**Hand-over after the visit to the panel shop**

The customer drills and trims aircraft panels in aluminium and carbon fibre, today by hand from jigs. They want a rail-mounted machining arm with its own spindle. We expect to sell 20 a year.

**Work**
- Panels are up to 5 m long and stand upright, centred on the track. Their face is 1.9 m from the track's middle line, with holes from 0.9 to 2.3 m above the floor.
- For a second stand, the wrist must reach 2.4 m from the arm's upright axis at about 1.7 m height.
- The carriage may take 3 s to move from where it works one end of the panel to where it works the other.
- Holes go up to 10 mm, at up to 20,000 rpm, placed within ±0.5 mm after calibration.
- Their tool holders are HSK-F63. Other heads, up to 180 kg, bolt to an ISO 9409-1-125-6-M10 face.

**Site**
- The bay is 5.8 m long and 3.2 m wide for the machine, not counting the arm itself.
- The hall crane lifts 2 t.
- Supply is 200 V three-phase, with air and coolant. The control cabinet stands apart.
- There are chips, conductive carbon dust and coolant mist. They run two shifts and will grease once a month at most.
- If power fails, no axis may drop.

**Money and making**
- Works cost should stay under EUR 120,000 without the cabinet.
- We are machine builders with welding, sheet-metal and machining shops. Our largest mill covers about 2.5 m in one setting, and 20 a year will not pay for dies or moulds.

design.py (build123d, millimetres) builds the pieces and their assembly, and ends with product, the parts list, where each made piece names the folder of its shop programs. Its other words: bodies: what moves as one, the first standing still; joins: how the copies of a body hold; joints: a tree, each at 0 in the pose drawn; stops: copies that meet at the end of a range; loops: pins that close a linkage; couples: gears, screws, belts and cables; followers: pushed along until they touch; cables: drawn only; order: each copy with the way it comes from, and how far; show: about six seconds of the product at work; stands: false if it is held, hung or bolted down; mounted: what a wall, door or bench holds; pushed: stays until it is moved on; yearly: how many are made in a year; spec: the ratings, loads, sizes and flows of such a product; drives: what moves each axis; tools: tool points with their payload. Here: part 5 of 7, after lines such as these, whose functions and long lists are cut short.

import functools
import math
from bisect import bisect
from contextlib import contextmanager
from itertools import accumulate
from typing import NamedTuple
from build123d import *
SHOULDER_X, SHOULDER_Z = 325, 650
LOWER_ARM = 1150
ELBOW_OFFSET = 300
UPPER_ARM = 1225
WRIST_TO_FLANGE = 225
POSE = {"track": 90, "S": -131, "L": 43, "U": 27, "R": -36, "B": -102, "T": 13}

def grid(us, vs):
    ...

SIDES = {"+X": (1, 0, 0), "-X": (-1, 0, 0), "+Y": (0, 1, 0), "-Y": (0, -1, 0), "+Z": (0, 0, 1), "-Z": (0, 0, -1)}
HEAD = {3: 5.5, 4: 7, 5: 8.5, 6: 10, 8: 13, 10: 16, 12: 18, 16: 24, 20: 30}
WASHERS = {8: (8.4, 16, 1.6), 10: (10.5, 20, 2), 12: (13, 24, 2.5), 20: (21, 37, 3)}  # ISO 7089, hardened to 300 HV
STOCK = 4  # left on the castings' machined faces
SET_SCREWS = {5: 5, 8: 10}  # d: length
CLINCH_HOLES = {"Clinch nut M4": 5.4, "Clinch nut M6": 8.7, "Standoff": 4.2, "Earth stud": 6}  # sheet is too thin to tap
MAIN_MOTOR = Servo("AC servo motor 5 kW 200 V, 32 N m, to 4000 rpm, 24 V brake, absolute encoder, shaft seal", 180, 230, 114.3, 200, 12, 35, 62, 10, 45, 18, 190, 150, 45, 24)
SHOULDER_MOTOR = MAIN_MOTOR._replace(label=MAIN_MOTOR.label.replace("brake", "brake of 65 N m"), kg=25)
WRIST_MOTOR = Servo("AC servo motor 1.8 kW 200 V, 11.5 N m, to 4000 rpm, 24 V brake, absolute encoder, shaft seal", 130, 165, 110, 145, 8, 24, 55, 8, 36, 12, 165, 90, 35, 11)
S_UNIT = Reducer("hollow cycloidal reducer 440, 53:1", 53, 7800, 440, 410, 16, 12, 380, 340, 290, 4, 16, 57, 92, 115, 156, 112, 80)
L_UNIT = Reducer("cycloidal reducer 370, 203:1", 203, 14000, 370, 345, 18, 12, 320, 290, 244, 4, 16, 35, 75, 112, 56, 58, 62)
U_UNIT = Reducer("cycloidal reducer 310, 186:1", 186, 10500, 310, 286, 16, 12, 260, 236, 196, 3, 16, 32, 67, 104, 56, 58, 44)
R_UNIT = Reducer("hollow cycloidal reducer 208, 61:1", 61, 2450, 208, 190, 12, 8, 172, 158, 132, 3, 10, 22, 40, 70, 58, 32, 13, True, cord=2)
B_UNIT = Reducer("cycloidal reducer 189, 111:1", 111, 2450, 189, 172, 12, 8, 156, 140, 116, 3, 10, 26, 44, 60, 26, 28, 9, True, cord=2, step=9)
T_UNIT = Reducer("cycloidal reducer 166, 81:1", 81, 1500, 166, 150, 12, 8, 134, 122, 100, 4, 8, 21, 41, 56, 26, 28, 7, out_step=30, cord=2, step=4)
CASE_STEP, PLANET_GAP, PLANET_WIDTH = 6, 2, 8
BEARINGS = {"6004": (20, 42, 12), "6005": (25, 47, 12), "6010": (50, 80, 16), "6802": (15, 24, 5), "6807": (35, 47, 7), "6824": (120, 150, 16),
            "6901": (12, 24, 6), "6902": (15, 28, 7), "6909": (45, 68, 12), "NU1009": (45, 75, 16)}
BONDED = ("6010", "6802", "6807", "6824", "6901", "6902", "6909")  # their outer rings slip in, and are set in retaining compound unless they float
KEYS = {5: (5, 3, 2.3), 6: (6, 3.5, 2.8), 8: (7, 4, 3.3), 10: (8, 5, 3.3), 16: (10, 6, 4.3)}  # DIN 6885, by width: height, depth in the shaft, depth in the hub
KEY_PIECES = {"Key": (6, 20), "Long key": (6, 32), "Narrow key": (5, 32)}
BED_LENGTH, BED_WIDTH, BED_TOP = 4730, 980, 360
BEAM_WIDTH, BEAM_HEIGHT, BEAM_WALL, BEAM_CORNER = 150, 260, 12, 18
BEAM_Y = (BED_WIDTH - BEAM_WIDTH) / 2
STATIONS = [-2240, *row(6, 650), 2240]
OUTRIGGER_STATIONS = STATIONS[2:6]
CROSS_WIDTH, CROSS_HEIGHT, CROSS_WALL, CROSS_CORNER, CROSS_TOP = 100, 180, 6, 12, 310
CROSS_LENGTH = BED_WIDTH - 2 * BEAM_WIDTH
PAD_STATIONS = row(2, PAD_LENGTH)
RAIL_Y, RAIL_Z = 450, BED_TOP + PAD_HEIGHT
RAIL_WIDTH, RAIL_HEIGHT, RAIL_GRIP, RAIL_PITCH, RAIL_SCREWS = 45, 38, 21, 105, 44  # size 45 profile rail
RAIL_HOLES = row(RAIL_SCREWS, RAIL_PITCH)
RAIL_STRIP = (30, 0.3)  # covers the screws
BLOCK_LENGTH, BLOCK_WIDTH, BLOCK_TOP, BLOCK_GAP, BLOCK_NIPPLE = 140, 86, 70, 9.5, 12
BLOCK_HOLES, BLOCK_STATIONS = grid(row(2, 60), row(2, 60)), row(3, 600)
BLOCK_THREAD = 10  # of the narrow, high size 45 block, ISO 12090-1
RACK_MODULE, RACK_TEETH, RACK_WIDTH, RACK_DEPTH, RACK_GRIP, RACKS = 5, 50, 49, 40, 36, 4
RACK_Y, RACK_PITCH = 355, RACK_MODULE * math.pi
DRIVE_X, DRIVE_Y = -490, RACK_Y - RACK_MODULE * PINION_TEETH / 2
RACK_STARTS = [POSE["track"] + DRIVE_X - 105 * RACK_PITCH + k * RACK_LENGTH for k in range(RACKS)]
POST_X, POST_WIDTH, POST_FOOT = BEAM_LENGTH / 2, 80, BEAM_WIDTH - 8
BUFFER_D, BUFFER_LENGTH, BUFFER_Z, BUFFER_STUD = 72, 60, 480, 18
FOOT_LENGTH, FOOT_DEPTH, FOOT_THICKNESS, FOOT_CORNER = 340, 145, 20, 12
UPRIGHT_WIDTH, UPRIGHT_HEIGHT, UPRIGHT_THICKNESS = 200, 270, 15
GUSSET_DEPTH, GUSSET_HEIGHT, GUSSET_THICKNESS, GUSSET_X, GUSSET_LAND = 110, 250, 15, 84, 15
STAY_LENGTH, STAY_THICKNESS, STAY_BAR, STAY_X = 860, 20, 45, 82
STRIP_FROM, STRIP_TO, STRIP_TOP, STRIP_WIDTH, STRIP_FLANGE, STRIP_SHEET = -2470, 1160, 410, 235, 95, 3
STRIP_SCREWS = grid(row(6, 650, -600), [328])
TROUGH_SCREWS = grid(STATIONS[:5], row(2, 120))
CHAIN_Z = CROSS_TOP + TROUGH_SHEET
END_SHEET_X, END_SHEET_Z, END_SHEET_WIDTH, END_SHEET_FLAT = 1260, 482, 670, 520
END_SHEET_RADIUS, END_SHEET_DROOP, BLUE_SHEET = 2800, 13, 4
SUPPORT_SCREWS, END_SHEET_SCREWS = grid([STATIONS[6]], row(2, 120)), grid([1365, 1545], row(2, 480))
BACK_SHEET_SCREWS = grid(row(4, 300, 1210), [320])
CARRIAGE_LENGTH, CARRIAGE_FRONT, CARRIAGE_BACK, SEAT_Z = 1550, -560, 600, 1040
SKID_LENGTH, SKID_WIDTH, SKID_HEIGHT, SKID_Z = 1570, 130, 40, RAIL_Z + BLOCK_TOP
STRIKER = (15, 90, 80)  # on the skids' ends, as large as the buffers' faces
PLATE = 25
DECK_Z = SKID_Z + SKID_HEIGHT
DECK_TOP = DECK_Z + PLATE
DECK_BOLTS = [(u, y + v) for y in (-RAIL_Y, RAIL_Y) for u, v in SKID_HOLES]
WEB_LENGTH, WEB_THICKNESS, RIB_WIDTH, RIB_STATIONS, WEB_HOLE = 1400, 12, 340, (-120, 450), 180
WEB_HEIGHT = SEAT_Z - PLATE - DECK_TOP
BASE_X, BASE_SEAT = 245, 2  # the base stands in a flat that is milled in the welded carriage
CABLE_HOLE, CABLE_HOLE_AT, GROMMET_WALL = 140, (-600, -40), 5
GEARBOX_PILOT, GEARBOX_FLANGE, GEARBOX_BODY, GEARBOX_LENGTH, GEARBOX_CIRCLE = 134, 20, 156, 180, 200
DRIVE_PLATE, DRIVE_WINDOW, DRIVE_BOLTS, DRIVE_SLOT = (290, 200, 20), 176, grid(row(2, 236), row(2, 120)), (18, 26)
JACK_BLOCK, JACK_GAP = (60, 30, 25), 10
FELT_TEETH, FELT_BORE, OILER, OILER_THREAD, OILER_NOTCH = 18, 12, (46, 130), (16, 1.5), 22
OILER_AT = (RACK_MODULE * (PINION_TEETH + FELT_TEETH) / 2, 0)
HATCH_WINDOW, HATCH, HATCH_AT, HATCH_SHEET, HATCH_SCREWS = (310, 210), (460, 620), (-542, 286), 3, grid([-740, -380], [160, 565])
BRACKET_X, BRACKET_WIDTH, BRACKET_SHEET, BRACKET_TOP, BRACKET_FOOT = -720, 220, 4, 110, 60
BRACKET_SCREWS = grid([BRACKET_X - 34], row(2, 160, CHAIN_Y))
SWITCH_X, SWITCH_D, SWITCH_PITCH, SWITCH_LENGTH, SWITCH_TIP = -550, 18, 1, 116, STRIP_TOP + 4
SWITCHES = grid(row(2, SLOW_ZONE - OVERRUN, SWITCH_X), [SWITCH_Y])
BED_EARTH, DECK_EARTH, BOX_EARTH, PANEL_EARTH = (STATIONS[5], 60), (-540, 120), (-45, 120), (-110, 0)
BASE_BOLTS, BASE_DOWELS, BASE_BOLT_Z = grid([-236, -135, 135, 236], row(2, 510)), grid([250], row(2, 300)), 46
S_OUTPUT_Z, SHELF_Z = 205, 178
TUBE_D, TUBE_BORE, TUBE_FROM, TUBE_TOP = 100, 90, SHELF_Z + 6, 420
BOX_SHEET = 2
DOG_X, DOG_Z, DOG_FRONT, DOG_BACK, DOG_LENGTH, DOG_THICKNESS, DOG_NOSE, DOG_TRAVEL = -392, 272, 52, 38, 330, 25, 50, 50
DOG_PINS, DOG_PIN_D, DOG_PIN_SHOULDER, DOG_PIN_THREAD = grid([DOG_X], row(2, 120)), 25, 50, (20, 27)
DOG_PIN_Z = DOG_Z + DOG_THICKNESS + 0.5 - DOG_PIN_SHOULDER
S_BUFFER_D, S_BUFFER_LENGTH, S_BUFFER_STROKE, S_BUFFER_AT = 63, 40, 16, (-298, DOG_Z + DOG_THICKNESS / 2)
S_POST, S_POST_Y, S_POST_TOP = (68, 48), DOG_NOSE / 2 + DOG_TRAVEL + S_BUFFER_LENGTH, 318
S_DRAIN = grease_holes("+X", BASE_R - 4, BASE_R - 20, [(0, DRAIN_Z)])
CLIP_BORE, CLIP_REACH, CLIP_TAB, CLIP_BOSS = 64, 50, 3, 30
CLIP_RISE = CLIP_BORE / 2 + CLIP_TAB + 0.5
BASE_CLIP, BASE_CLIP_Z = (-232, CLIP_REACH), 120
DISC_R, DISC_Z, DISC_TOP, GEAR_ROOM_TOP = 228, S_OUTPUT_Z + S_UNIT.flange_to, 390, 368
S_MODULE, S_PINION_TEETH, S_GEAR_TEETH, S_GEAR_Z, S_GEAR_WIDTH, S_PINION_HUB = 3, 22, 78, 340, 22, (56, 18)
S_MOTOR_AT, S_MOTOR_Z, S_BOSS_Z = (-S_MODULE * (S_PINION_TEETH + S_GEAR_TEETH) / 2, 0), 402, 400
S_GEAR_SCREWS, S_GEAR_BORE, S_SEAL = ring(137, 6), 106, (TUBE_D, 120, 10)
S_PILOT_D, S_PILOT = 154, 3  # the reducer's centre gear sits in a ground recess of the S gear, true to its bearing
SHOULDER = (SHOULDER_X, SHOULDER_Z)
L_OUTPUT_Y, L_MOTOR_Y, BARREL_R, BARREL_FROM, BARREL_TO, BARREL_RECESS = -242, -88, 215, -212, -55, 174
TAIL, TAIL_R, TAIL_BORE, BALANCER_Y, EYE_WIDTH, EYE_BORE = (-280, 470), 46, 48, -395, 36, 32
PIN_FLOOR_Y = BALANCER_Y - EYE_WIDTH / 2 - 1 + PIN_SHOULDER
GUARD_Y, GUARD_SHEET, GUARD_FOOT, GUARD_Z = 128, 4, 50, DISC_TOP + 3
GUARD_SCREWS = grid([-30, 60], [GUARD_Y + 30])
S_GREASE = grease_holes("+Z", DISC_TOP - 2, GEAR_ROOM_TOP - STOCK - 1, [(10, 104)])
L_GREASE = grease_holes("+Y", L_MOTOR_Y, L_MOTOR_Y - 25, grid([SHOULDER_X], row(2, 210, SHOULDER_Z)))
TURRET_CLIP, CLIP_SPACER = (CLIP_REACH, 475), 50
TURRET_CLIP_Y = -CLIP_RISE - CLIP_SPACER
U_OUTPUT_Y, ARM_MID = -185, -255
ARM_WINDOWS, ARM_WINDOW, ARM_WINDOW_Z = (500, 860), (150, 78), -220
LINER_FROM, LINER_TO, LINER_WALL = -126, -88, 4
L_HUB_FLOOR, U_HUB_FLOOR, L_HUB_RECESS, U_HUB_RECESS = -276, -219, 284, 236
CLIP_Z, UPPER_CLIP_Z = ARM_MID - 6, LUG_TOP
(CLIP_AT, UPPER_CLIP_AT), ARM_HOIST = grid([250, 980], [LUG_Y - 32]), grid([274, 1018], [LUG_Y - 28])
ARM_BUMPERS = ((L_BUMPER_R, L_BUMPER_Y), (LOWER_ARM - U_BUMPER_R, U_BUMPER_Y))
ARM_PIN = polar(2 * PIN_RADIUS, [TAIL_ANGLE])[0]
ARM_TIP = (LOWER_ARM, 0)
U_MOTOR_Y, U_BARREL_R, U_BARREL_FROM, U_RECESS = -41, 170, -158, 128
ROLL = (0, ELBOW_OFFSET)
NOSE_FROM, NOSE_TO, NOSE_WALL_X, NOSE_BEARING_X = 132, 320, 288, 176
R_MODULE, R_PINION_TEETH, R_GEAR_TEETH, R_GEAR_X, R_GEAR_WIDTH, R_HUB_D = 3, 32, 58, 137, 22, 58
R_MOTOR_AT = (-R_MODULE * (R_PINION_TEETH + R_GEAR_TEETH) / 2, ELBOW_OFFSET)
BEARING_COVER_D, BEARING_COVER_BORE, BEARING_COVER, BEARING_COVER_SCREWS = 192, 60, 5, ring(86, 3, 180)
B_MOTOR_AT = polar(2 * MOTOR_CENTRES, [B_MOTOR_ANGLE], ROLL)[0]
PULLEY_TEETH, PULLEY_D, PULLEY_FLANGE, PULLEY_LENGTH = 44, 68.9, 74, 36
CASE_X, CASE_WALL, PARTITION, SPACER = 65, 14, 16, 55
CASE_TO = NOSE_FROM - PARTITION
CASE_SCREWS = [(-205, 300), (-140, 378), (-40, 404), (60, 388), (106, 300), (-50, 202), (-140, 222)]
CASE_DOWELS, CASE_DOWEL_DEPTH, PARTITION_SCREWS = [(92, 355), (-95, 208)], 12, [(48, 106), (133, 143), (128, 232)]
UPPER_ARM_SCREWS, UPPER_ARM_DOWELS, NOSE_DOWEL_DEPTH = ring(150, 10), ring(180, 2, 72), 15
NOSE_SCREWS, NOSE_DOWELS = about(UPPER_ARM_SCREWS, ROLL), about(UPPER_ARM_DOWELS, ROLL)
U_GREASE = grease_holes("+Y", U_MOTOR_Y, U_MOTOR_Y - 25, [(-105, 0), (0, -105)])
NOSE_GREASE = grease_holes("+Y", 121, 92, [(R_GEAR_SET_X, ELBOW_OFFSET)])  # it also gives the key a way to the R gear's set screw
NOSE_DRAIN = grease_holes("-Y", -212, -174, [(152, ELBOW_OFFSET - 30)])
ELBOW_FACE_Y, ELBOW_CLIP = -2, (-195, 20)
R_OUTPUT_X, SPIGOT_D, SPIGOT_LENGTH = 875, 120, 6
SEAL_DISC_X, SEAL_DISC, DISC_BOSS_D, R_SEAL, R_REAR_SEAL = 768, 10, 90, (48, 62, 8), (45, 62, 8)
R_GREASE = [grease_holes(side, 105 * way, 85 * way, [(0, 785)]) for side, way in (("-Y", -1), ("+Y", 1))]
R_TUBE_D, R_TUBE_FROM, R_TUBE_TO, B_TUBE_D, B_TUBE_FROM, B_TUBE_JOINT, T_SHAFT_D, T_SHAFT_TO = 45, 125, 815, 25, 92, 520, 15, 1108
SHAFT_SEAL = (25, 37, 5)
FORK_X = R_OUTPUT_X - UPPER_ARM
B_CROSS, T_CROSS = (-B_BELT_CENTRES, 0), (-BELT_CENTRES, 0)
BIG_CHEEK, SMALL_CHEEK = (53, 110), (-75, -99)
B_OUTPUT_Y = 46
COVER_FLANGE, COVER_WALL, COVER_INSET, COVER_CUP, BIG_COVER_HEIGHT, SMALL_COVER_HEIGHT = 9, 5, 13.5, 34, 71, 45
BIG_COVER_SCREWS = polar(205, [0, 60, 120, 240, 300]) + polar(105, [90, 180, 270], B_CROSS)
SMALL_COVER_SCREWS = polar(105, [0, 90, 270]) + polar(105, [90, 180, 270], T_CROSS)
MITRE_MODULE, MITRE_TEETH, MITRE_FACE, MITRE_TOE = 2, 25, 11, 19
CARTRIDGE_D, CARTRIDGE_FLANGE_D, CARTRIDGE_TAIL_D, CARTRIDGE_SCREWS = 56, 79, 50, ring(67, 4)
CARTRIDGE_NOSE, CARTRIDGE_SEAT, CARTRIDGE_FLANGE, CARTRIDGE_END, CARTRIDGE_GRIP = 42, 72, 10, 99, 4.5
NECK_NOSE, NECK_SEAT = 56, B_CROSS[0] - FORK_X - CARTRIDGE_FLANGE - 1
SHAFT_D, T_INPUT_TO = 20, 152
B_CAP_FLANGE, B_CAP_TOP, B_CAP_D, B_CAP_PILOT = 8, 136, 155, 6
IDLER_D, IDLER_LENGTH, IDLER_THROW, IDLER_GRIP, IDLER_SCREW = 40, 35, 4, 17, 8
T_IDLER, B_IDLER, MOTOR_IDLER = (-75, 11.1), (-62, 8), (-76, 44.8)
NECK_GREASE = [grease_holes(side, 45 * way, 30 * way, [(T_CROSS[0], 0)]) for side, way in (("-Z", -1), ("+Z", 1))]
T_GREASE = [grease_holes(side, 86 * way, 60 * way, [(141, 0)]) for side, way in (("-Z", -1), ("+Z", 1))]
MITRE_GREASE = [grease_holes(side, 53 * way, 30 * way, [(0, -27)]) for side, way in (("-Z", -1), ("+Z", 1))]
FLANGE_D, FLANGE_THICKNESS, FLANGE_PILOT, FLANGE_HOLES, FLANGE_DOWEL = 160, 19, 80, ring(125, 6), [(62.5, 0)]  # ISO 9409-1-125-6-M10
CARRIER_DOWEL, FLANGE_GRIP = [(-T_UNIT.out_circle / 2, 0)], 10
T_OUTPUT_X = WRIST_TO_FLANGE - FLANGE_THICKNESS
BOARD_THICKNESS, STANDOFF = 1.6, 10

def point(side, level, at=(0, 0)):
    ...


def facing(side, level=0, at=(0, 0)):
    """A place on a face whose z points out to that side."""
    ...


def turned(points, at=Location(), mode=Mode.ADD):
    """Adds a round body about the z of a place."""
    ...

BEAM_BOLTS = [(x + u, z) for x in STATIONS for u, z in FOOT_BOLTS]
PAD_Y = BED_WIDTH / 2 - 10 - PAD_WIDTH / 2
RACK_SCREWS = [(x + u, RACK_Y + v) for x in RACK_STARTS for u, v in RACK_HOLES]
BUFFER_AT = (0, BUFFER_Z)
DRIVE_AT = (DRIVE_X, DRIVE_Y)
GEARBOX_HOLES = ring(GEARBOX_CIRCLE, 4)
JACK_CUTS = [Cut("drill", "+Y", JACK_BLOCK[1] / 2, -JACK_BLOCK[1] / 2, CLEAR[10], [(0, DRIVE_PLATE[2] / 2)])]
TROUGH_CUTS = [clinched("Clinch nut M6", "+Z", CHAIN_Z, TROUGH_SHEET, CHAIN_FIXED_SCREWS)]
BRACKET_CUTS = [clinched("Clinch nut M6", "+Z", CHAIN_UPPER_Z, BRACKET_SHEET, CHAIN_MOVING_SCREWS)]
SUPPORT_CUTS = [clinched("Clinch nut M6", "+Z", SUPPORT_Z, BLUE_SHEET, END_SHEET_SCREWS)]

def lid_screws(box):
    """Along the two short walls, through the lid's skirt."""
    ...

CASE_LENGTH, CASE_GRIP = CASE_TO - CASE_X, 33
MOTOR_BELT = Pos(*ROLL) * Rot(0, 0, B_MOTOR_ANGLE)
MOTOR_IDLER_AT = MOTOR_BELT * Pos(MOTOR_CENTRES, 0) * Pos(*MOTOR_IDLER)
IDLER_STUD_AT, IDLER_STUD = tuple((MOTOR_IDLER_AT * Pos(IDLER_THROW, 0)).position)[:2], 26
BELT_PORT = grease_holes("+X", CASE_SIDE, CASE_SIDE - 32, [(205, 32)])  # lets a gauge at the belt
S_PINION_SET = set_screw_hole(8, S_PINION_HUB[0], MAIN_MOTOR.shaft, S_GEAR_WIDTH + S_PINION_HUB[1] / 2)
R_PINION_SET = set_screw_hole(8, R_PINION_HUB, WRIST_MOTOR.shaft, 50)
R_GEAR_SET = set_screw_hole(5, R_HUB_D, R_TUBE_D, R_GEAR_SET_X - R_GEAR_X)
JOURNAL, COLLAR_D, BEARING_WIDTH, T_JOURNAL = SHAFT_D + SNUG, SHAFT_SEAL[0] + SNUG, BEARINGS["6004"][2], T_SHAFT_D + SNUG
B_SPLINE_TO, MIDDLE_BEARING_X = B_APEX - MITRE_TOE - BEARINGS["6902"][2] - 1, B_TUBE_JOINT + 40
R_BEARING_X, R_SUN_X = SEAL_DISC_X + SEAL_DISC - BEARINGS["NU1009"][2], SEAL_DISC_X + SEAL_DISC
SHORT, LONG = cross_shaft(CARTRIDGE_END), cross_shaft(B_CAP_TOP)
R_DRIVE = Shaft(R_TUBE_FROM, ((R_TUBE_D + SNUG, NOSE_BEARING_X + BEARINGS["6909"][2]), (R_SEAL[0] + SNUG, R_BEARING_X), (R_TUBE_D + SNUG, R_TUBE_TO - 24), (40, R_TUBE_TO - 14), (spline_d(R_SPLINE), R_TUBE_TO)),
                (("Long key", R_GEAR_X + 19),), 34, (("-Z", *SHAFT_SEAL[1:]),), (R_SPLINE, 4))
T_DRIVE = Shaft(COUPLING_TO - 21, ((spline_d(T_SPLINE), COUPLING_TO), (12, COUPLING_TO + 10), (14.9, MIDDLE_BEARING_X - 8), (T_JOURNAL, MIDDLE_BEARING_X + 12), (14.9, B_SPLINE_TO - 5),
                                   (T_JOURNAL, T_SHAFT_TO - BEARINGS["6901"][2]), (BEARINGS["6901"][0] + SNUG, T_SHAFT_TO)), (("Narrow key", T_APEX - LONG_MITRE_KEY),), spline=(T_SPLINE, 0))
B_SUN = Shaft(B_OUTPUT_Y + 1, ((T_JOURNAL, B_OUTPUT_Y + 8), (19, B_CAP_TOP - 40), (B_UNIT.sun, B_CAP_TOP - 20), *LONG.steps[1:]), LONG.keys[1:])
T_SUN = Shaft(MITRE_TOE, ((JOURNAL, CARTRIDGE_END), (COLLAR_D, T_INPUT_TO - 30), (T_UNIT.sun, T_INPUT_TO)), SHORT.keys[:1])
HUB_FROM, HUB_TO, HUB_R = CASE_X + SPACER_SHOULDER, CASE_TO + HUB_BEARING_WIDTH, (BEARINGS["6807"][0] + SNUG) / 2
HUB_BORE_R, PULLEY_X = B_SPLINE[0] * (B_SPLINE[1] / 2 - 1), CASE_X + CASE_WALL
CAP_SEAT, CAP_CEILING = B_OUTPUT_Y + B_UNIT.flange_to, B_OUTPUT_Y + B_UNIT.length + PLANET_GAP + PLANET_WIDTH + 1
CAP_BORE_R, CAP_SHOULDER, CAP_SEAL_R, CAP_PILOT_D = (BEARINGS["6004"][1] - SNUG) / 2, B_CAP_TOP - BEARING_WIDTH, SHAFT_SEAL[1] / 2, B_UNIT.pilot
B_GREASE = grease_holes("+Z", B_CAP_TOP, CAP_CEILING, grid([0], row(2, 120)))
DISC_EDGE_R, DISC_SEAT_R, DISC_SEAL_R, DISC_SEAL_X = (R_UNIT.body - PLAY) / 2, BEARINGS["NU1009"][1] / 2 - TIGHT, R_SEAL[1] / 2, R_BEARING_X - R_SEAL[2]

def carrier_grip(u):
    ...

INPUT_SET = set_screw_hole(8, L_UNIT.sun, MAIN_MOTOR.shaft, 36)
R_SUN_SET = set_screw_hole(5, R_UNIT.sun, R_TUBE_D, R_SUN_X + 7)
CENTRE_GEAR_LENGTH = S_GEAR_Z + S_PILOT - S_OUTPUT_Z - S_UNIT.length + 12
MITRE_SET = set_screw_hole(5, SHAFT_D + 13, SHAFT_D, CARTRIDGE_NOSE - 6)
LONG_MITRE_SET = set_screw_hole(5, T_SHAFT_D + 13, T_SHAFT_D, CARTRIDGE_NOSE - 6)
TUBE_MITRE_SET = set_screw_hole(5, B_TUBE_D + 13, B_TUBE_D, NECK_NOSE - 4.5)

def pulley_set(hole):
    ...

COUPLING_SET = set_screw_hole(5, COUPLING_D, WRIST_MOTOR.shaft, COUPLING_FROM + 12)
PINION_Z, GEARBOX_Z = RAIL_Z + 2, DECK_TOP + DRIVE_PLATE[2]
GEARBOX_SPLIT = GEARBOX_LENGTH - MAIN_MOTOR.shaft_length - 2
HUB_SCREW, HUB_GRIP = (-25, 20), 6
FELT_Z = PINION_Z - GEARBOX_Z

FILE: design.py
@functools.cache
def make_grommet(hole):
    r = hole / 2
    with BuildPart() as grommet:
        turned([(r - GROMMET_WALL, -PLATE), (r, -PLATE), (r + 0.5, 4 - PLATE), (r + 0.5, 0), (r + 8, 0), (r + 8, 4, 2), (r - GROMMET_WALL, 4, 2)])
    return grommet.part


@functools.cache
def make_window_liner():
    """A rubber sleeve with a bead, drawn 0.3 into its window"""
    length, width = ARM_WINDOW
    with BuildPart() as liner:
        for more, z0, z1, mode in ((0.6, LINER_FROM - LINER_TO, 0, Mode.ADD), (12, 0, LINER_WALL, Mode.ADD), (-2 * LINER_WALL, LINER_FROM - LINER_TO, LINER_WALL, Mode.SUBTRACT)):
            with BuildSketch(Plane.XY.offset(z0)):
                SlotOverall(length + more, width + more)
            extrude(amount=z1 - z0, mode=mode)
    return liner.part


# ================================================================ where each copy stands, in the order of assembly

CARRIAGE = Pos(POSE["track"], 0, 0)
BASE = CARRIAGE * Pos(BASE_X, 0, SEAT_Z - BASE_SEAT)
TURRET = BASE * Rot(0, 0, POSE["S"])
LOWER = TURRET * Pos(SHOULDER_X, 0, SHOULDER_Z) * Rot(0, POSE["L"], 0)
ARM = LOWER * Plane((0, 0, 0), x_dir=(0, 0, 1), z_dir=(0, 1, 0)).location
ELBOW = LOWER * Pos(0, 0, LOWER_ARM) * Rot(0, POSE["U"], 0)
FORK = ELBOW * Pos(UPPER_ARM, 0, ELBOW_OFFSET) * Rot(POSE["R"], 0, 0)
WRIST = FORK * Rot(0, POSE["B"], 0)
HEAD_FRAME = WRIST * Pos(WRIST_TO_FLANGE, 0, 0) * Rot(POSE["T"], 0, 0) * facing("+X")
WORLD, FLIP = Location(), Rot(180, 0, 0)
FORWARD, BACKWARD, SIDEWAYS = (0, 0, 1), (0, 0, -1), (1, 0, 0)

PLACES, BODIES, JOINS, STEPS = {}, {"bed": []}, [], [[]]


def rise(z):
    return Pos(0, 0, z)


def spin(angle):
    return Rot(0, 0, angle)


def xyz(frame, *local):
    return [round(v, 3) for v in (frame * Pos(*local or (0, 0, 0))).position]


def heading(frame, way=FORWARD):
    return [round(v, 6) for v in (frame * Pos(*way)).position - frame.position]


def copy(name, body, at, **joins):
    """Notes a copy's place and body, and what it is joined to; gives its name."""
    PLACES.setdefault(name, []).append(at)
    label = f"{name}-{len(PLACES[name])}"
    BODIES.setdefault(body, []).append(label)
    for how, others in joins.items():
        JOINS.extend([label, other, how] for other in ([others] if isinstance(others, str) else others))
    return label


def put(copies, at=WORLD, travel=0, way=FORWARD, **more):
    """The next step: the copies come in along a direction of that place."""
    STEPS[-1].append({"put": copies, **({"from": heading(at, way), "travel": travel} if travel else {}), **more})


def fit(name, body, at, travel=0, way=FORWARD, **joins):
    label = copy(name, body, at, **joins)
    put([label], at, travel, way)
    return label


def screws(d, length, body, frame, side, level, spots, kind="Screw", out=None, lift=0, washers=False, **more):
    """Screws whose heads or washers bear on a face at that level; where something stands over them, out gives the side that each is brought from."""
    for name, above in [(f"Washer M{d}", 0)] * washers + [(f"{kind} M{d}x{length}", WASHERS[d][2] if washers else 0)]:
        labels = [copy(name, body, frame * facing(side, level, at) * rise(above)) for at in spots]
        if out is None:
            put(labels, frame * facing(side), length + 5, **more)
        else:
            for label, at in zip(labels, spots):
                put([label], path=[heading(frame, point(side, (lift or length + d + 2) * sum(SIDES[side]))), *[heading(frame, point(side, 0, move)) for move in out(*at)]])


def outward(u, v):
    return [(u * 300 / math.hypot(u, v), v * 300 / math.hypot(u, v))]


def across(u, v):
    return [(0, math.copysign(500, v))]


def grease_plugs(body, frame, *cuts):
    for cut in cuts:
        put([copy("Grease plug", body, frame * facing(cut.side, cut.top, at) * rise(-2)) for at in cut.spots], frame * facing(cut.side), 12)


def hub(name, body, at, hole, travel, way=FORWARD, reach=30):
    """Pushes a gear or pulley over its key, a close H7 fit, and tightens its set screw on the shaft."""
    label, length = fit(name, body, at, travel, way), SET_SCREWS[hole.d]
    fit(f"Set screw M{hole.d}x{length}", body, at * facing("-X", hole.floor - 1 - length, hole.spots[0]), reach)
    return label


@contextmanager
def aside(name):
    """The steps within are built up on the bench, as a group."""
    STEPS.append([])
    yield
    steps = STEPS.pop()
    STEPS[0].append({"group": name, "steps": steps})


def clinch(name, body, frame, cuts):
    """A sheet piece with its nuts, standoffs and studs, pressed in from the far side."""
    sheet = fit(name, body, frame)
    for cut in cuts:
        part = next(part for part, hole in CLINCH_HOLES.items() if hole == cut.d)
        turn = FLIP if "nut" in part else WORLD
        put([copy(part, body, frame * facing(cut.side, cut.floor, at) * turn, press=sheet) for at in cut.spots], frame * facing(cut.side), 15, BACKWARD)


def sheet(name, body, frame, cuts, travel, way=FORWARD):
    with aside(name.lower()):
        clinch(name, body, frame, cuts)
    put([f"@{name.lower()}"], frame, travel, way)


def earth(body, at, stud=False):
    """A lead's lug on bare metal, under a screw or nut of its own. Gives its place."""
    fit("Earth lug", body, at, 20)
    fit("Earth nut" if stud else "Button screw M6x10", body, at * rise(1), 20)
    return at


def bearing(name, at, housing, shaft, travel, way=FORWARD):
    """housing and shaft are (body, copy); a shaft that comes later is joined then."""
    rings = [copy(f"Bearing {name} {ring}", body, at, **{how: [seat] * bool(seat)})
             for ring, (body, seat), how in (("outer ring", housing, "glue" if name in BONDED else "press"), ("inner ring", shaft, "press"))]
    put(rings, at, travel, way)
    return rings[1]


def key_place(at, size, k):
    name, z = size.keys[k]
    return name, at * Pos(size.d_at(z) / 2 - KEYS[KEY_PIECES[name][0]][1], 0, z)


def key(body, shaft_name, at, size, k):
    name, place = key_place(at, size, k)
    return fit(name, body, place, 10, SIDEWAYS, press=shaft_name)


def clip(body, at, travel=20, spacer=0):
    """A harness clip with its screw; gives the middle of its loop."""
    if spacer:
        fit("Clip spacer", body, at, travel)
    fit("Harness clip", body, at * rise(spacer), travel)
    screws(8, 16 + spacer + 4 * bool(spacer), body, at, "+Z", spacer + CLIP_TAB, [(0, 0)])
    return at * Pos(0, CLIP_REACH, spacer + CLIP_RISE)


def reducer(axis, unit, case, carrier, sun=None):
    """A reducer with its seals, the lip seal open toward the grease; case, carrier and sun are (body, place). Without a sun, its input gear comes later."""
    with aside(f"{axis} reducer"):
        parts = [copy(f"{axis} reducer {part}", *where) for part, where in (("case", case), ("carrier", carrier), ("input gear", sun)) if where]
        put(parts)
        fit(f"{axis} lip seal", case[0], case[1] * rise(CASE_STEP), 30, BACKWARD, press=parts[0])
        fit(f"{axis} O-ring", case[0], case[1] * rise(unit.flange_to - 0.3 * unit.cord), unit.length)


def motor(name, servo, body, at, rotor_body, rotor_at, gear=None, **joins):
    """A motor on the bench; gear is (piece, place, set screw's hole) of what its shaft carries."""
    size = {MAIN_MOTOR: "Main", SHOULDER_MOTOR: "Shoulder"}.get(servo, "Wrist")
    with aside(f"{name} motor"):
        parts = [copy(f"{size} motor {part}", body, at) for part in ("frame", "stator", "brake", "encoder")] + [copy(f"{size} motor rotor", rotor_body, rotor_at, **joins)]
        put(parts)
        if gear:
            hub(gear[0], rotor_body, *gear[1:], 60, heading(gear[1].inverse() * at, BACKWARD))
    MOTORS[name] = [parts[1], parts[-1]]
    return at


def mount(name, servo, body, at, travel, length):
    put([f"@{name} motor"], at, travel)
    screws(servo.screw, length, body, at, "+Z", servo.flange, servo.holes())


def mitre_drive(name, body, at, size):
    """A cartridge with its two bearings, shaft and mitre gear, on the bench; a shaft that leads out to a belt has a seal."""
    sleeve_name, shaft_name, end = {SHORT: ("Cartridge", "Short shaft", CARTRIDGE_END), LONG: ("Long cartridge", "Long shaft", B_CAP_TOP), T_SUN: ("Cartridge", "T reducer input gear", CARTRIDGE_END)}[size]
    with aside(name):
        sleeve = fit(sleeve_name, body, at)
        if size is not T_SUN:
            fit("Shaft seal", body, at * rise(CARTRIDGE_NOSE + BEARING_WIDTH + 1 + SHAFT_SEAL[2]) * FLIP, 25, press=sleeve)
        front = bearing("6004", at * rise(CARTRIDGE_NOSE), (body, sleeve), (name, None), 20, BACKWARD)
        rear = ("6004", at * rise(end - BEARING_WIDTH), (body, sleeve))
        if size is T_SUN:
            axle = fit(shaft_name, name, at, 100, press=[front, bearing(*rear, (name, None), 20)])
        else:
            axle = fit(shaft_name, name, at, 130, press=front)
            bearing(*rear, (name, axle), 60)
        key(name, axle, at, size, 0)
        gear = hub("Mitre gear", name, at, MITRE_SET, 30, BACKWARD)
    return sleeve, axle, gear


def seat_drive(name, body, at):
    put([f"@{name}"], at, 110)
    screws(5, 14, body, at, "+Z", CARTRIDGE_SEAT + CARTRIDGE_GRIP, CARTRIDGE_SCREWS)


def pulley(body, axle, at, size):
    key(body, axle, at, size, -1)
    return hub("Pulley", body, at * rise(size.end - PULLEY_LENGTH), pulley_set(SHAFT_D), 45)


def belt(name, body, at, idler):
    """An endless belt is laid slack over its open pulleys, and its idler then tightens it"""
    label = copy(name, body, at)
    put([label], in_place="wound")
    fit("Idler", body, idler, 45)
    screws(IDLER_SCREW, 30, body, idler, "+Z", IDLER_GRIP, [(IDLER_THROW, 0)])
    return label


def axle_at(origin, z, x):
    return Plane(origin, x_dir=SIDES[x], z_dir=SIDES[z]).location


def on_standoffs(name, body, frame, thickness, holes):
    fit(name, body, frame * rise(STANDOFF), 170)
    screws(3, 8, body, frame, "+Z", STANDOFF + thickness, holes)


def lid_place(frame, box):
    return frame * rise(box[2] + BOX_SHEET) * FLIP


def close_box(label, body, frame, box):
    put([label], frame, 50)
    for side in ("-Y", "+Y"):
        screws(4, 8, body, frame, side, SIDES[side][1] * (box[1] / 2 + BOX_SHEET), lid_screws(box), "Button screw")


MOTORS = {}

# ---------------------------------------------------------------- bed

FOOT_PLACES = [(Pos(x, -BED_WIDTH / 2), x in OUTRIGGER_STATIONS) for x in STATIONS] + [(Pos(x, BED_WIDTH / 2) * spin(180), False) for x in STATIONS]
soles = []
for k, (at, long) in enumerate(FOOT_PLACES, 1):
    with aside(f"foot {k}"):
        soles.append(fit("Outrigger plate" if long else "Foot plate", "bed", at))
        upright = fit("Foot upright", "bed", at * facing("-Y"), 50, (0, 1, 0), weld=soles[-1])
        name, x, thickness = ("Outrigger stay", STAY_X, STAY_THICKNESS) if long else ("Gusset", GUSSET_X, GUSSET_THICKNESS)
        put([copy(name, "bed", at * axle_at((way * x + thickness / 2, -UPRIGHT_THICKNESS, FOOT_THICKNESS), "-X", "-Y"), weld=[soles[-1], upright]) for way in (-1, 1)], travel=280)

beams = [copy(name, "bed", Pos(0, y, BED_TOP - BEAM_HEIGHT)) for name, y in (("Front beam", -BEAM_Y), ("Rear beam", BEAM_Y))]
put(beams)
put([copy("Cross member", "bed", Pos(x, 0, CROSS_TOP - CROSS_HEIGHT) * spin(90), weld=beams) for x in STATIONS], travel=260)
for x, name in zip(PAD_STATIONS, ("Rack pad", "Right rack pad")):
    put([copy("Rail pad", "bed", Pos(x, -PAD_Y, BED_TOP) * spin(180), weld=beams[0]), copy(name, "bed", Pos(x, PAD_Y, BED_TOP), weld=beams[1])], travel=30)
posts = []
for side in ("-X", "+X"):
    out = SIDES[side][0]
    posts += [axle_at((out * POST_X, y, 0), side, "+Y" if out > 0 else "-Y") for y in (-BEAM_Y, BEAM_Y)]
    put([copy("Buffer post", "bed", at, weld=beam) for at, beam in zip(posts[-2:], beams)], travel=20, way=SIDES[side])
for k, (at, _) in enumerate(FOOT_PLACES, 1):
    put([f"@foot {k}"], at, 40, (0, -1, 0))
for side in ("-Y", "+Y"):
    screws(12, 30, "bed", WORLD, side, SIDES[side][1] * (BED_WIDTH / 2 + UPRIGHT_THICKNESS), BEAM_BOLTS, "Flange bolt")
for y in (-RAIL_Y, RAIL_Y):
    put([copy("Rail", "bed", Pos(0, y, RAIL_Z)), *[copy("Guide block", "carriage", CARRIAGE * Pos(x, y, RAIL_Z)) for x in BLOCK_STATIONS]], travel=200)
COVERED = [x for x in RAIL_HOLES if any(abs(x - POSE["track"] - block) < BLOCK_LENGTH / 2 + BLOCK_NIPPLE + HEAD[12] for block in BLOCK_STATIONS)]
screws(12, 35, "bed", WORLD, "+Z", RAIL_Z + RAIL_GRIP, grid([x for x in RAIL_HOLES if x not in COVERED], (-RAIL_Y, RAIL_Y)))
screws(12, 35, "bed", WORLD, "+Z", RAIL_Z + RAIL_GRIP, grid(COVERED, (-RAIL_Y, RAIL_Y)), aside={block: [300, 0, 0] for block in BODIES["carriage"]})
# The cover strips come off a roll, and are fed under the blocks
put([copy("Rail strip", "bed", Pos(0, y, RAIL_Z + RAIL_HEIGHT - RAIL_STRIP[1]), glue=f"Rail-{k}") for k, y in enumerate((-RAIL_Y, RAIL_Y), 1)], in_place="threaded")
for x in RACK_STARTS:
    fit("Rack", "bed", Pos(x, RACK_Y, RAIL_Z), 100)
screws(12, 50, "bed", WORLD, "+Z", RAIL_Z + RACK_GRIP, RACK_SCREWS)
for at in posts:
    fit("Buffer", "bed", at * Pos(*BUFFER_AT) * FLIP, 30)
fit("Bed strip", "bed", WORLD, 120)
screws(6, 12, "bed", WORLD, "+Y", STRIP_SHEET - CROSS_LENGTH / 2, STRIP_SCREWS)
sheet("Chain trough", "bed", WORLD, TROUGH_CUTS, 120)
screws(6, 10, "bed", WORLD, "+Z", CHAIN_Z, TROUGH_SCREWS, "Button screw")
BED_LUG = earth("bed", Pos(*BED_EARTH, CROSS_TOP) * spin(180))
sheet("Sheet support", "bed", WORLD, SUPPORT_CUTS, 200)
screws(6, 10, "bed", WORLD, "+Z", CROSS_TOP + BLUE_SHEET, SUPPORT_SCREWS, "Button screw")
fit("End sheet", "bed", WORLD, 100)
screws(6, 12, "bed", WORLD, "+Z", END_SHEET_Z, END_SHEET_SCREWS, "Button screw")
fit("Back sheet", "bed", WORLD, 50, (0, 1, 0))
screws(6, 12, "bed", WORLD, "+Y", BED_WIDTH / 2 + BLUE_SHEET, BACK_SHEET_SCREWS)

# ---------------------------------------------------------------- carriage

with aside("carriage frame"):
    deck = fit("Deck", "carriage", CARRIAGE * rise(DECK_Z))
    skids = [copy("Skid", "carriage", CARRIAGE * Pos(0, y, SKID_Z), weld=deck) for y in (-RAIL_Y, RAIL_Y)]
    put(skids, travel=50, way=BACKWARD)
    for side in ("-X", "+X"):
        x = SIDES[side][0] * (SKID_LENGTH + STRIKER[0]) / 2
        put([copy("Striker", "carriage", CARRIAGE * Pos(x, y, BUFFER_Z - STRIKER[2] / 2), weld=skid) for y, skid in zip((-BEAM_Y, BEAM_Y), skids)], travel=20, way=SIDES[side])
    JACK = CARRIAGE * Pos(DRIVE_X, DRIVE_Y + (DRIVE_PLATE[1] + JACK_BLOCK[1]) / 2 + JACK_GAP, DECK_TOP)
    fit("Jack block", "carriage", JACK, 30, weld=deck)
    WEB_Z = DECK_TOP + WEB_HEIGHT / 2
    webs = [copy("Web", "carriage", CARRIAGE * facing("-Y", y, (0, WEB_Z)), weld=deck) for y in (-RIB_WIDTH / 2, RIB_WIDTH / 2 + WEB_THICKNESS)]
    put(webs, travel=50)
    ribs = [copy("Rib", "carriage", CARRIAGE * facing("+X", x - WEB_THICKNESS / 2, (k * (RIB_WIDTH + WEB_THICKNESS), WEB_Z)), weld=[deck, *(webs if k == 0 else [webs[k > 0]])])
            for x in RIB_STATIONS for k in (-1, 0, 1)]
    put(ribs, travel=WEB_HEIGHT + 10)
    fit("Top plate", "carriage", CARRIAGE * rise(SEAT_Z - PLATE), 50, weld=webs + ribs[0::3] + ribs[2::3])
GEARBOX = CARRIAGE * Pos(*DRIVE_AT, GEARBOX_Z)
TRACK_MOTOR, OILER_PLACE = GEARBOX * rise(GEARBOX_LENGTH), GEARBOX * Pos(*OILER_AT)
with aside("track gearbox"):
    gearbox = [copy("Gearbox case", "carriage", GEARBOX), copy("Gearbox output", "pinion", GEARBOX * spin(90)), copy("Gearbox input", "track rotor", GEARBOX * rise(GEARBOX_SPLIT))]
    put(gearbox)
    fit("Screw M8x20", "track rotor", GEARBOX * rise(GEARBOX_SPLIT) * facing("+Y", HUB_GRIP, HUB_SCREW), 100)
    fit("Drive plate", "carriage", GEARBOX * rise(-DRIVE_PLATE[2]), 170, BACKWARD)
    screws(12, 40, "carriage", GEARBOX, "-Z", -DRIVE_PLATE[2], GEARBOX_HOLES)
    fit("Track pinion", "pinion", GEARBOX * rise(PINION_Z - GEARBOX_Z) * spin(90), 80, BACKWARD, press=gearbox[1])
with aside("carriage"):
    put(["@carriage frame"])
    put(["@track gearbox"], travel=SEAT_Z - PINION_Z + 10)
    screws(16, 40, "carriage", GEARBOX, "+Z", 0, DRIVE_BOLTS, "Flange bolt")
    put([copy("Oiler axle", "carriage", OILER_PLACE), copy("Felt pinion", "felt pinion", OILER_PLACE * rise(FELT_Z) * spin(180 / FELT_TEETH))], travel=150, way=BACKWARD)
    put([copy("Rack oiler", "carriage", OILER_PLACE)], path=[[0, 0, 12], [100, 0, 0], [0, 400, 0]])
    screws(10, 55, "carriage", JACK, "+Y", JACK_BLOCK[1] / 2, JACK_CUTS[0].spots)
put(["@carriage"], travel=200)
screws(BLOCK_THREAD, 80, "carriage", CARRIAGE, "+Z", DECK_TOP, DECK_BOLTS, out=across)
motor("track", MAIN_MOTOR, "carriage", TRACK_MOTOR, "track rotor", TRACK_MOTOR, clamp=gearbox[2])
mount("track", MAIN_MOTOR, "carriage", TRACK_MOTOR, 400, 40)
put([copy("Limit switch", "carriage", CARRIAGE * Pos(*at, SWITCH_TIP)) for at in SWITCHES], travel=110)
DECK_LUG = earth("carriage", CARRIAGE * Pos(*DECK_EARTH, DECK_TOP))
fit("Grommet", "carriage", CARRIAGE * Pos(*CABLE_HOLE_AT, SEAT_Z), 40, press="Top plate-1")
fit("Hatch", "carriage", CARRIAGE * rise(SEAT_Z), 20)
screws(6, 12, "carriage", CARRIAGE, "+Z", SEAT_Z + HATCH_SHEET, HATCH_SCREWS, "Button screw")
sheet("Chain bracket", "carriage", CARRIAGE, BRACKET_CUTS, 150, (-1, 0, 0))
screws(8, 20, "carriage", CARRIAGE, "+Z", DECK_TOP + BRACKET_SHEET, BRACKET_SCREWS)

# ---------------------------------------------------------------- wrist

T_INPUT, T_MIDDLE = WRIST * axle_at((0, 0, 0), "+X", "-Y"), WRIST * axle_at((0, 0, 0), "-Y", "-X")
T_SIDE, B_SIDE = FORK * axle_at((T_CROSS[0], 0, 0), "-Y", "+X"), FORK * axle_at((B_CROSS[0], 0, 0), "+Y", "+X")
T_NECK, B_NECK = FORK * axle_at((T_CROSS[0], 0, 0), "-X", "-Y"), FORK * axle_at((B_CROSS[0], 0, 0), "-X", "+Y")
T_LINE, B_LINE = FORK * axle_at((-UPPER_ARM, 0, 0), "+X", "-Y"), FORK * axle_at((-UPPER_ARM, 0, 0), "+X", "+Y")
R_LINE, B_INPUT = ELBOW * axle_at((0, *ROLL), "+X", "-Y"), FORK * facing("+Y")
T_CASE, B_CASE, R_CASE = WRIST * facing("-X", T_OUTPUT_X), FORK * facing("+Y", B_OUTPUT_Y), ELBOW * facing("-X", R_OUTPUT_X, ROLL)
T_CARRIER, B_CARRIER, R_CARRIER = HEAD_FRAME * facing("-Z", -FLANGE_THICKNESS), WRIST * facing("+Y", B_OUTPUT_Y), FORK * facing("-X", FORK_X)

_, _, t_input_gear = mitre_drive("T input", "wrist", T_INPUT, T_SUN)
trunnion, t_middle_shaft, t_middle_gear = mitre_drive("T middle shaft", "wrist", T_MIDDLE, SHORT)
_, t_cross_shaft, t_cross_gear = mitre_drive("T cross shaft", "fork", T_SIDE, SHORT)
_, b_cross_shaft, b_cross_gear = mitre_drive("B cross shaft", "fork", B_SIDE, LONG)
reducer("T", T_UNIT, ("wrist", T_CASE), ("head", T_CARRIER))
reducer("B", B_UNIT, ("fork", B_CASE), ("wrist", B_CARRIER))
reducer("R", R_UNIT, ("elbow", R_CASE), ("fork", R_CARRIER))

with aside("B drive"):
    put(["@B reducer"])
    b_sun = fit("B reducer input gear", "B input", B_INPUT, 80)
    bearing("6902", B_INPUT * rise(B_SUN.start), ("wrist", "B reducer carrier-1"), ("B input", b_sun), 20, BACKWARD)

with aside("reducer cap"):
    cap = fit("Reducer cap", "fork", B_INPUT)
    fit("Shaft seal", "fork", B_INPUT * rise(CAP_SHOULDER - 1) * FLIP, 25, BACKWARD, press=cap)

with aside("wrist housing"):
    fit("Wrist housing", "wrist", WRIST)
    grease_plugs("wrist", WRIST, *T_GREASE, *MITRE_GREASE)
    seat_drive("T input", "wrist", T_INPUT)
    put(["@T reducer"], T_CASE, 60, BACKWARD)
    screws(8, 35, "wrist", T_CASE, "-Z", T_UNIT.flange_from, T_UNIT.holes())
    fit("Dowel 8x20", "head", HEAD_FRAME * Pos(*CARRIER_DOWEL[0], -FLANGE_THICKNESS - 10), 20, press="T reducer carrier-1")
    fit("Tool flange", "head", HEAD_FRAME * rise(-FLANGE_THICKNESS), 30)
    screws(8, 25, "head", HEAD_FRAME, "+Z", FLANGE_GRIP - FLANGE_THICKNESS, T_UNIT.out_holes())

with aside("T shaft"):
    t_shaft = fit("T shaft", "T shaft", T_LINE)
    key("T shaft", t_shaft, T_LINE, T_DRIVE, 0)
    t_neck_gear = hub("Long mitre gear", "T shaft", T_NECK, LONG_MITRE_SET, 120, BACKWARD)
    bearing("6901", T_LINE * rise(T_DRIVE.spans[-1][1]), ("fork", "Wrist fork-1"), ("T shaft", t_shaft), 10)

with aside("drive shafts"):
    sleeve = fit("Neck sleeve", "fork", B_NECK)
    inner = [bearing("6005", B_NECK * rise(z), ("fork", sleeve), ("B tube", None), 20, way) for z, way in ((NECK_NOSE, BACKWARD), (NECK_SEAT + CARTRIDGE_FLANGE - BEARINGS["6005"][2], FORWARD))]
    b_tube = fit("B tube", "B tube", B_LINE, 140, BACKWARD, press=inner)
    b_neck_gear = hub("Tube mitre gear", "B tube", B_NECK, TUBE_MITRE_SET, 45, BACKWARD)
    bearing("6902", B_NECK * rise(MITRE_TOE), ("B tube", b_neck_gear), ("T shaft", t_shaft), 20, BACKWARD)
    bearing("6802", B_LINE * rise(MIDDLE_BEARING_X), ("B tube", b_tube), ("T shaft", t_shaft), 50, BACKWARD)
    fit("B tube tail", "B tube", B_LINE, 50, BACKWARD, press=b_tube)
    put(["@T shaft"], T_LINE, 950)

with aside("wrist"):
    fork = fit("Wrist fork", "fork", FORK)
    grease_plugs("fork", FORK, *NECK_GREASE)
    put(["@drive shafts"], B_NECK, 260)
    screws(5, 14, "fork", B_NECK, "+Z", NECK_SEAT + CARTRIDGE_GRIP, CARTRIDGE_SCREWS)
    seat_drive("T cross shaft", "fork", T_SIDE)
    seat_drive("B cross shaft", "fork", B_SIDE)
    put(["@wrist housing"], T_INPUT, 220)
    put(["@B drive"], B_CASE, 90)
    screws(10, 55, "wrist", B_CARRIER, "+Z", carrier_grip(B_UNIT), B_UNIT.out_holes())
    put(["@reducer cap"], B_INPUT, 90)
    screws(8, 45, "fork", B_INPUT, "+Z", CAP_SEAT + B_CAP_FLANGE, B_UNIT.holes(), washers=True)
    grease_plugs("fork", B_INPUT, B_GREASE)
    bearing("6004", B_INPUT * rise(CAP_SHOULDER), ("fork", cap), ("B input", b_sun), 55)
    seat_drive("T middle shaft", "wrist", T_MIDDLE)
    bearing("6010", T_MIDDLE * rise(CARTRIDGE_END - BEARINGS["6010"][2]), ("fork", fork), ("wrist", trunnion), 45)
    b_pulleys = [pulley("B cross shaft", b_cross_shaft, B_SIDE, LONG), pulley("B input", b_sun, B_INPUT, B_SUN)]
    t_pulleys = [pulley("T cross shaft", t_cross_shaft, T_SIDE, SHORT), pulley("T middle shaft", t_middle_shaft, T_MIDDLE, SHORT)]
    b_belt = belt("Long belt", "fork", B_SIDE * rise(B_CAP_TOP), B_INPUT * Pos(*B_IDLER, B_CAP_TOP))
    t_belt = belt("Short belt", "fork", T_SIDE * rise(CARTRIDGE_END), FORK * facing("-Y", SMALL_CHEEK[1], T_IDLER))
    for name, side, level, spots in (("Big cover", "+Y", BIG_CHEEK[1], BIG_COVER_SCREWS), ("Small cover", "-Y", SMALL_CHEEK[1], SMALL_COVER_SCREWS)):
        fit(name, "fork", FORK * facing(side, level), 75)
        screws(5, 16, "fork", FORK * facing(side, level), "+Z", COVER_FLANGE - 2, spots)
    put(["@R reducer"], R_CASE, 820)
    screws(10, 70, "fork", R_CARRIER, "+Z", carrier_grip(R_UNIT), R_UNIT.out_holes())

# ---------------------------------------------------------------- elbow

U_CASE, U_MOTOR = ELBOW * facing("+Y", U_OUTPUT_Y), ELBOW * facing("+Y", U_MOTOR_Y) * spin(180)
CASE = ELBOW * facing("+X", CASE_X)
R_MOTOR, B_MOTOR = ELBOW * axle_at((CASE_X, *R_MOTOR_AT), "-X", "+Z"), ELBOW * axle_at((CASE_X, *B_MOTOR_AT), "-X", "+Y")
T_MOTOR, R_ROTOR = ELBOW * axle_at((CASE_X - SPACER, *ROLL), "-X", "+Z"), R_MOTOR * spin(180 / R_PINION_TEETH)
UPPER = ELBOW * facing("+X", 0, ROLL)
reducer("U", U_UNIT, ("elbow", U_CASE), ("lower arm", ARM * Pos(*ARM_TIP, U_OUTPUT_Y)))
motor("U", MAIN_MOTOR, "elbow", U_MOTOR, "U rotor", U_MOTOR, ("U reducer input gear", U_MOTOR * rise(-MAIN_MOTOR.shaft_length), INPUT_SET))
motor("R", WRIST_MOTOR, "elbow", R_MOTOR, "R rotor", R_ROTOR, ("R pinion", R_ROTOR * rise(CASE_X - R_GEAR_X - R_GEAR_WIDTH), R_PINION_SET))
motor("B", WRIST_MOTOR, "elbow", B_MOTOR, "B rotor", B_MOTOR, ("Motor pulley", B_MOTOR * FLIP * rise(PULLEY_X - CASE_X), pulley_set(WRIST_MOTOR.shaft)))
motor("T", WRIST_MOTOR, "elbow", T_MOTOR, "T shaft", T_LINE * rise(CASE_X - SPACER) * FLIP, ("Coupling", T_LINE, COUPLING_SET))

with aside("R tube"):
    disc = fit("Seal disc", "elbow", UPPER, glue="Upper arm-1")
    fit("R tube seal", "elbow", UPPER * rise(DISC_SEAL_X), 30, press=disc)
    r_tube = fit("R tube", "R tube", R_LINE, 80, BACKWARD)
    bearing("NU1009", R_LINE * rise(R_BEARING_X), ("elbow", disc), ("R tube", r_tube), 60)
    hub("R reducer input gear", "R tube", R_LINE, R_SUN_SET, 45)

with aside("B hub"):
    b_hub = fit("B hub", "B tube", B_LINE)
    tube_pulley = hub("Tube pulley", "B tube", B_LINE * rise(PULLEY_X), pulley_set(BEARINGS["6807"][0]), 50, BACKWARD)
    JOINS.append([tube_pulley, b_hub, "press"])
    for x, seat, way in ((HUB_FROM, "Motor spacer-1", BACKWARD), (CASE_TO, None, FORWARD)):
        bearing("6807", B_LINE * rise(x), ("elbow", seat), ("B tube", b_hub), 15, way)
    fit("Motor spacer", "elbow", T_MOTOR * rise(-SPACER), 30)

with aside("motor unit"):
    motor_plate = fit("Motor plate", "elbow", CASE)
    fit("Stud idler", "elbow", CASE * MOTOR_IDLER_AT * rise(CASE_WALL), 70)
    fit("Washer M8", "elbow", CASE * facing("-Z", 0, IDLER_STUD_AT), 20)
    fit("Nut M8", "elbow", CASE * facing("-Z", -WASHERS[8][2], IDLER_STUD_AT), 20)
    put([copy("Dowel 10x40", "elbow", CASE * Pos(*at, CASE_LENGTH - CASE_DOWEL_DEPTH), press=motor_plate) for at in CASE_DOWELS], CASE, 20)
    partition = fit("Partition", "elbow", CASE * rise(CASE_LENGTH), 40)
    screws(5, 25, "elbow", CASE, "+Z", CASE_LENGTH + PARTITION, PARTITION_SCREWS)
    fit("R rear seal", "elbow", UPPER * rise(NOSE_FROM - R_REAR_SEAL[2]), 15, press=partition)
    grease_plugs("elbow", CASE, BELT_PORT)

with aside("upper arm"):
    elbow = fit("Elbow housing", "elbow", ELBOW)
    put(["@U reducer"], U_CASE, 110, BACKWARD)
    screws(12, 60, "elbow", U_CASE, "-Z", U_UNIT.flange_from, U_UNIT.holes())
    put([copy("Dowel 10x30", "elbow", UPPER * Pos(*at, NOSE_TO - NOSE_DOWEL_DEPTH), press=elbow) for at in UPPER_ARM_DOWELS], UPPER, 20)
    upper_arm = fit("Upper arm", "elbow", UPPER, 30)
    screws(12, 60, "elbow", ELBOW, "-X", NOSE_WALL_X, NOSE_SCREWS, washers=True)
    bearing("6909", R_LINE * rise(NOSE_BEARING_X), ("elbow", elbow), ("R tube", r_tube), 70, BACKWARD)
    fit("Bearing cover", "elbow", UPPER * rise(NOSE_BEARING_X - BEARING_COVER), 60, BACKWARD)
    screws(5, 12, "elbow", UPPER, "-Z", NOSE_BEARING_X - BEARING_COVER, BEARING_COVER_SCREWS, "Button screw")
    put(["@R tube"], R_LINE, 730)
    name, at = key_place(R_LINE, R_DRIVE, 0)
    put([copy(name, "R tube", at, press=r_tube)], path=[heading(R_LINE, (4, 0, 0)), heading(R_LINE, (0, 0, -60))])
    hub("R gear", "R tube", R_LINE * rise(R_GEAR_X), R_GEAR_SET, 70, BACKWARD, 110)
    # The wrist goes in while the elbow is open: the R gear is turned by hand until the reducer's teeth meet. The seal then goes over the B tube's spline on a thin sleeve,
    # and each spline finds its hub in a step of its own
    put(["@wrist"], R_LINE, 800)
    screws(8, 35, "elbow", R_CASE, "-Z", R_UNIT.flange_from, R_UNIT.holes(), out=outward, lift=35.5)
    fit("Shaft seal", "R tube", R_LINE * rise(R_TUBE_FROM), 80, BACKWARD, press=r_tube)
    put(["@motor unit"], CASE, 85, BACKWARD)
    screws(8, 50, "elbow", CASE, "-Z", CASE_GRIP, CASE_SCREWS)
    put(["@B hub"], B_LINE, 80, BACKWARD)
    mount("B", WRIST_MOTOR, "elbow", B_MOTOR, 70, 25)
    # The belt is laid in slack through the two motors' seats, and goes over the pulleys
    elbow_belt = copy("Motor belt", "elbow", CASE * MOTOR_BELT * rise(CASE_WALL))
    put([elbow_belt], in_place="wound")
    mount("T", WRIST_MOTOR, "elbow", T_MOTOR, 90, 80)
    mount("R", WRIST_MOTOR, "elbow", R_MOTOR, 110, 25)
    grease_plugs("elbow", UPPER, *R_GREASE)
    grease_plugs("elbow", ELBOW, U_GREASE, NOSE_GREASE, NOSE_DRAIN)
    mount("U", MAIN_MOTOR, "elbow", U_MOTOR, 120, 40)
    ELBOW_LOOP = clip("elbow", ELBOW * axle_at((ELBOW_CLIP[0], ELBOW_FACE_Y, ELBOW_CLIP[1]), "+Y", "+Z") * spin(180))

# ---------------------------------------------------------------- base, turret and lower arm

S_CASE, S_WHEEL = TURRET * rise(S_OUTPUT_Z), TURRET * rise(S_GEAR_Z) * spin(180)
S_MOTOR = TURRET * Pos(*S_MOTOR_AT, S_MOTOR_Z) * spin(180)
S_ROTOR = S_MOTOR * spin(180 / S_PINION_TEETH)
L_CASE, L_MOTOR = TURRET * facing("+Y", L_OUTPUT_Y, SHOULDER), TURRET * facing("+Y", L_MOTOR_Y, SHOULDER) * spin(180)
PIVOT, PIN = TURRET * facing("-Y", BALANCER_Y, TAIL), ARM * facing("-Z", BALANCER_Y, ARM_PIN)
STRUT = Plane(PIVOT.position, x_dir=PIN.position - PIVOT.position, z_dir=heading(PIVOT)).location
STRUT_LENGTH = (PIN.position - PIVOT.position).length
reducer("S", S_UNIT, ("turret", S_CASE), ("carriage", BASE * rise(S_OUTPUT_Z)), ("S gear", S_WHEEL * rise(S_PILOT - CENTRE_GEAR_LENGTH)))
reducer("L", L_UNIT, ("turret", L_CASE), ("lower arm", ARM * rise(L_OUTPUT_Y)))
motor("S", MAIN_MOTOR, "turret", S_MOTOR, "S rotor", S_ROTOR, ("S pinion", S_ROTOR * rise(S_GEAR_Z - S_MOTOR_Z), S_PINION_SET))
motor("L", SHOULDER_MOTOR, "turret", L_MOTOR, "L rotor", L_MOTOR, ("L reducer input gear", L_MOTOR * rise(-MAIN_MOTOR.shaft_length), INPUT_SET))

with aside("S drive"):
    put(["@S reducer"])
    s_gear = fit("S gear", "S gear", S_WHEEL, 30)
    screws(8, 25, "S gear", S_WHEEL, "+Z", S_GEAR_WIDTH - 9, S_GEAR_SCREWS)

with aside("base"):
    base = fit("Base", "carriage", BASE)
    cable_tube = fit("Cable tube", "carriage", BASE, 90, press=base)
    fit("Tube guard", "carriage", BASE * rise(SHELF_Z - STOCK) * FLIP, 200, press=cable_tube)
    BASE_LOOP = clip("carriage", BASE * facing("-Z", BASE_CLIP_Z, BASE_CLIP), 140)
    grease_plugs("carriage", BASE, S_DRAIN)
    for side in ("-Y", "+Y"):
        fit("S buffer", "carriage", BASE * facing(side, -SIDES[side][1] * S_POST_Y, S_BUFFER_AT), 30)
    DOG_PLACE = BASE * Pos(DOG_X, 0, DOG_Z)
    fit("Stop dog", "S dog", DOG_PLACE, 30)
    put([copy("Dog screw", "carriage", BASE * Pos(*at, DOG_PIN_Z)) for at in DOG_PINS], travel=60)

with aside("lower arm"):
    lower_arm = fit("Lower arm", "lower arm", ARM)
    put([copy("Bumper", "lower arm", ARM * Pos(x, 0, z), press=lower_arm) for x, z in ARM_BUMPERS], ARM, 40)
    put([copy("Window liner", "lower arm", ARM * facing("-Y", LINER_FROM, (x, ARM_WINDOW_Z)), press=lower_arm) for x in ARM_WINDOWS], ARM, 50, SIDES["-Y"])
    LOWER_LOOP = clip("lower arm", ARM * facing("-Z", CLIP_Z, CLIP_AT))
    UPPER_LOOP = clip("lower arm", ARM * facing("+Z", UPPER_CLIP_Z, UPPER_CLIP_AT) * spin(180))

with aside("arm"):
    turret = fit("Turret", "turret", TURRET)
    JOINS.append([bearing("6824", TURRET * rise(GEAR_ROOM_TOP), ("turret", turret), ("S gear", None), 100, BACKWARD), s_gear, "press"])
    put(["@S drive"], TURRET, 110, BACKWARD)
    screws(12, 55, "turret", S_CASE, "-Z", S_UNIT.flange_from, S_UNIT.holes())
    put(["@base"], BASE, 230, BACKWARD)
    screws(16, 50, "carriage", BASE, "-Z", SHELF_Z, S_UNIT.out_holes())
    fit("Tube seal", "turret", TURRET * rise(S_BOSS_Z) * FLIP, 40, BACKWARD, press=turret)
    fit("Tube guard", "carriage", BASE * rise(TUBE_TOP), 40, press=cable_tube)
    mount("S", MAIN_MOTOR, "turret", S_MOTOR, 80, 35)
    TURRET_LOOP = clip("turret", TURRET * axle_at((TURRET_CLIP[0], TURRET_CLIP_Y, TURRET_CLIP[1]), "+Y", "-Z"), spacer=CLIP_SPACER)
    put(["@L reducer"], L_CASE, 120, BACKWARD)
    screws(12, 60, "turret", L_CASE, "-Z", L_UNIT.flange_from, L_UNIT.holes())
    grease_plugs("turret", TURRET, S_GREASE, L_GREASE)
    mount("L", SHOULDER_MOTOR, "turret", L_MOTOR, 120, 40)
    fit("Motor guard", "turret", TURRET, 60, (0, 1, 0.1))
    screws(8, 16, "turret", TURRET, "+Z", GUARD_Z + GUARD_SHEET, GUARD_SCREWS)
    put(["@lower arm"], ARM, 120, BACKWARD)
    screws(16, 60, "lower arm", ARM, "-Z", L_HUB_FLOOR, L_UNIT.out_holes())
    put([copy("Balancer cylinder", "balancer", STRUT), copy("Balancer rod", "balancer rod", STRUT * Pos(STRUT_LENGTH, 0))], STRUT, 60)
    put([copy("Shoulder screw", body, at * rise(BALANCER_Y - PIN_FLOOR_Y)) for body, at in (("turret", PIVOT), ("lower arm", PIN))], PIVOT, 120)
    put(["@upper arm"], U_CASE, 80)
    screws(16, 60, "lower arm", ARM, "-Z", U_HUB_FLOOR, U_UNIT.out_holes(ARM_TIP))

put([copy("Dowel 16x50", "carriage", BASE * Pos(u, v, BASE_SEAT - PLATE + 1), press="Top plate-1") for u, v in BASE_DOWELS], travel=40)
put(["@arm"], travel=60)
screws(20, 70, "carriage", BASE, "+Z", BASE_BOLT_Z, BASE_BOLTS, "Bolt", across, washers=True)
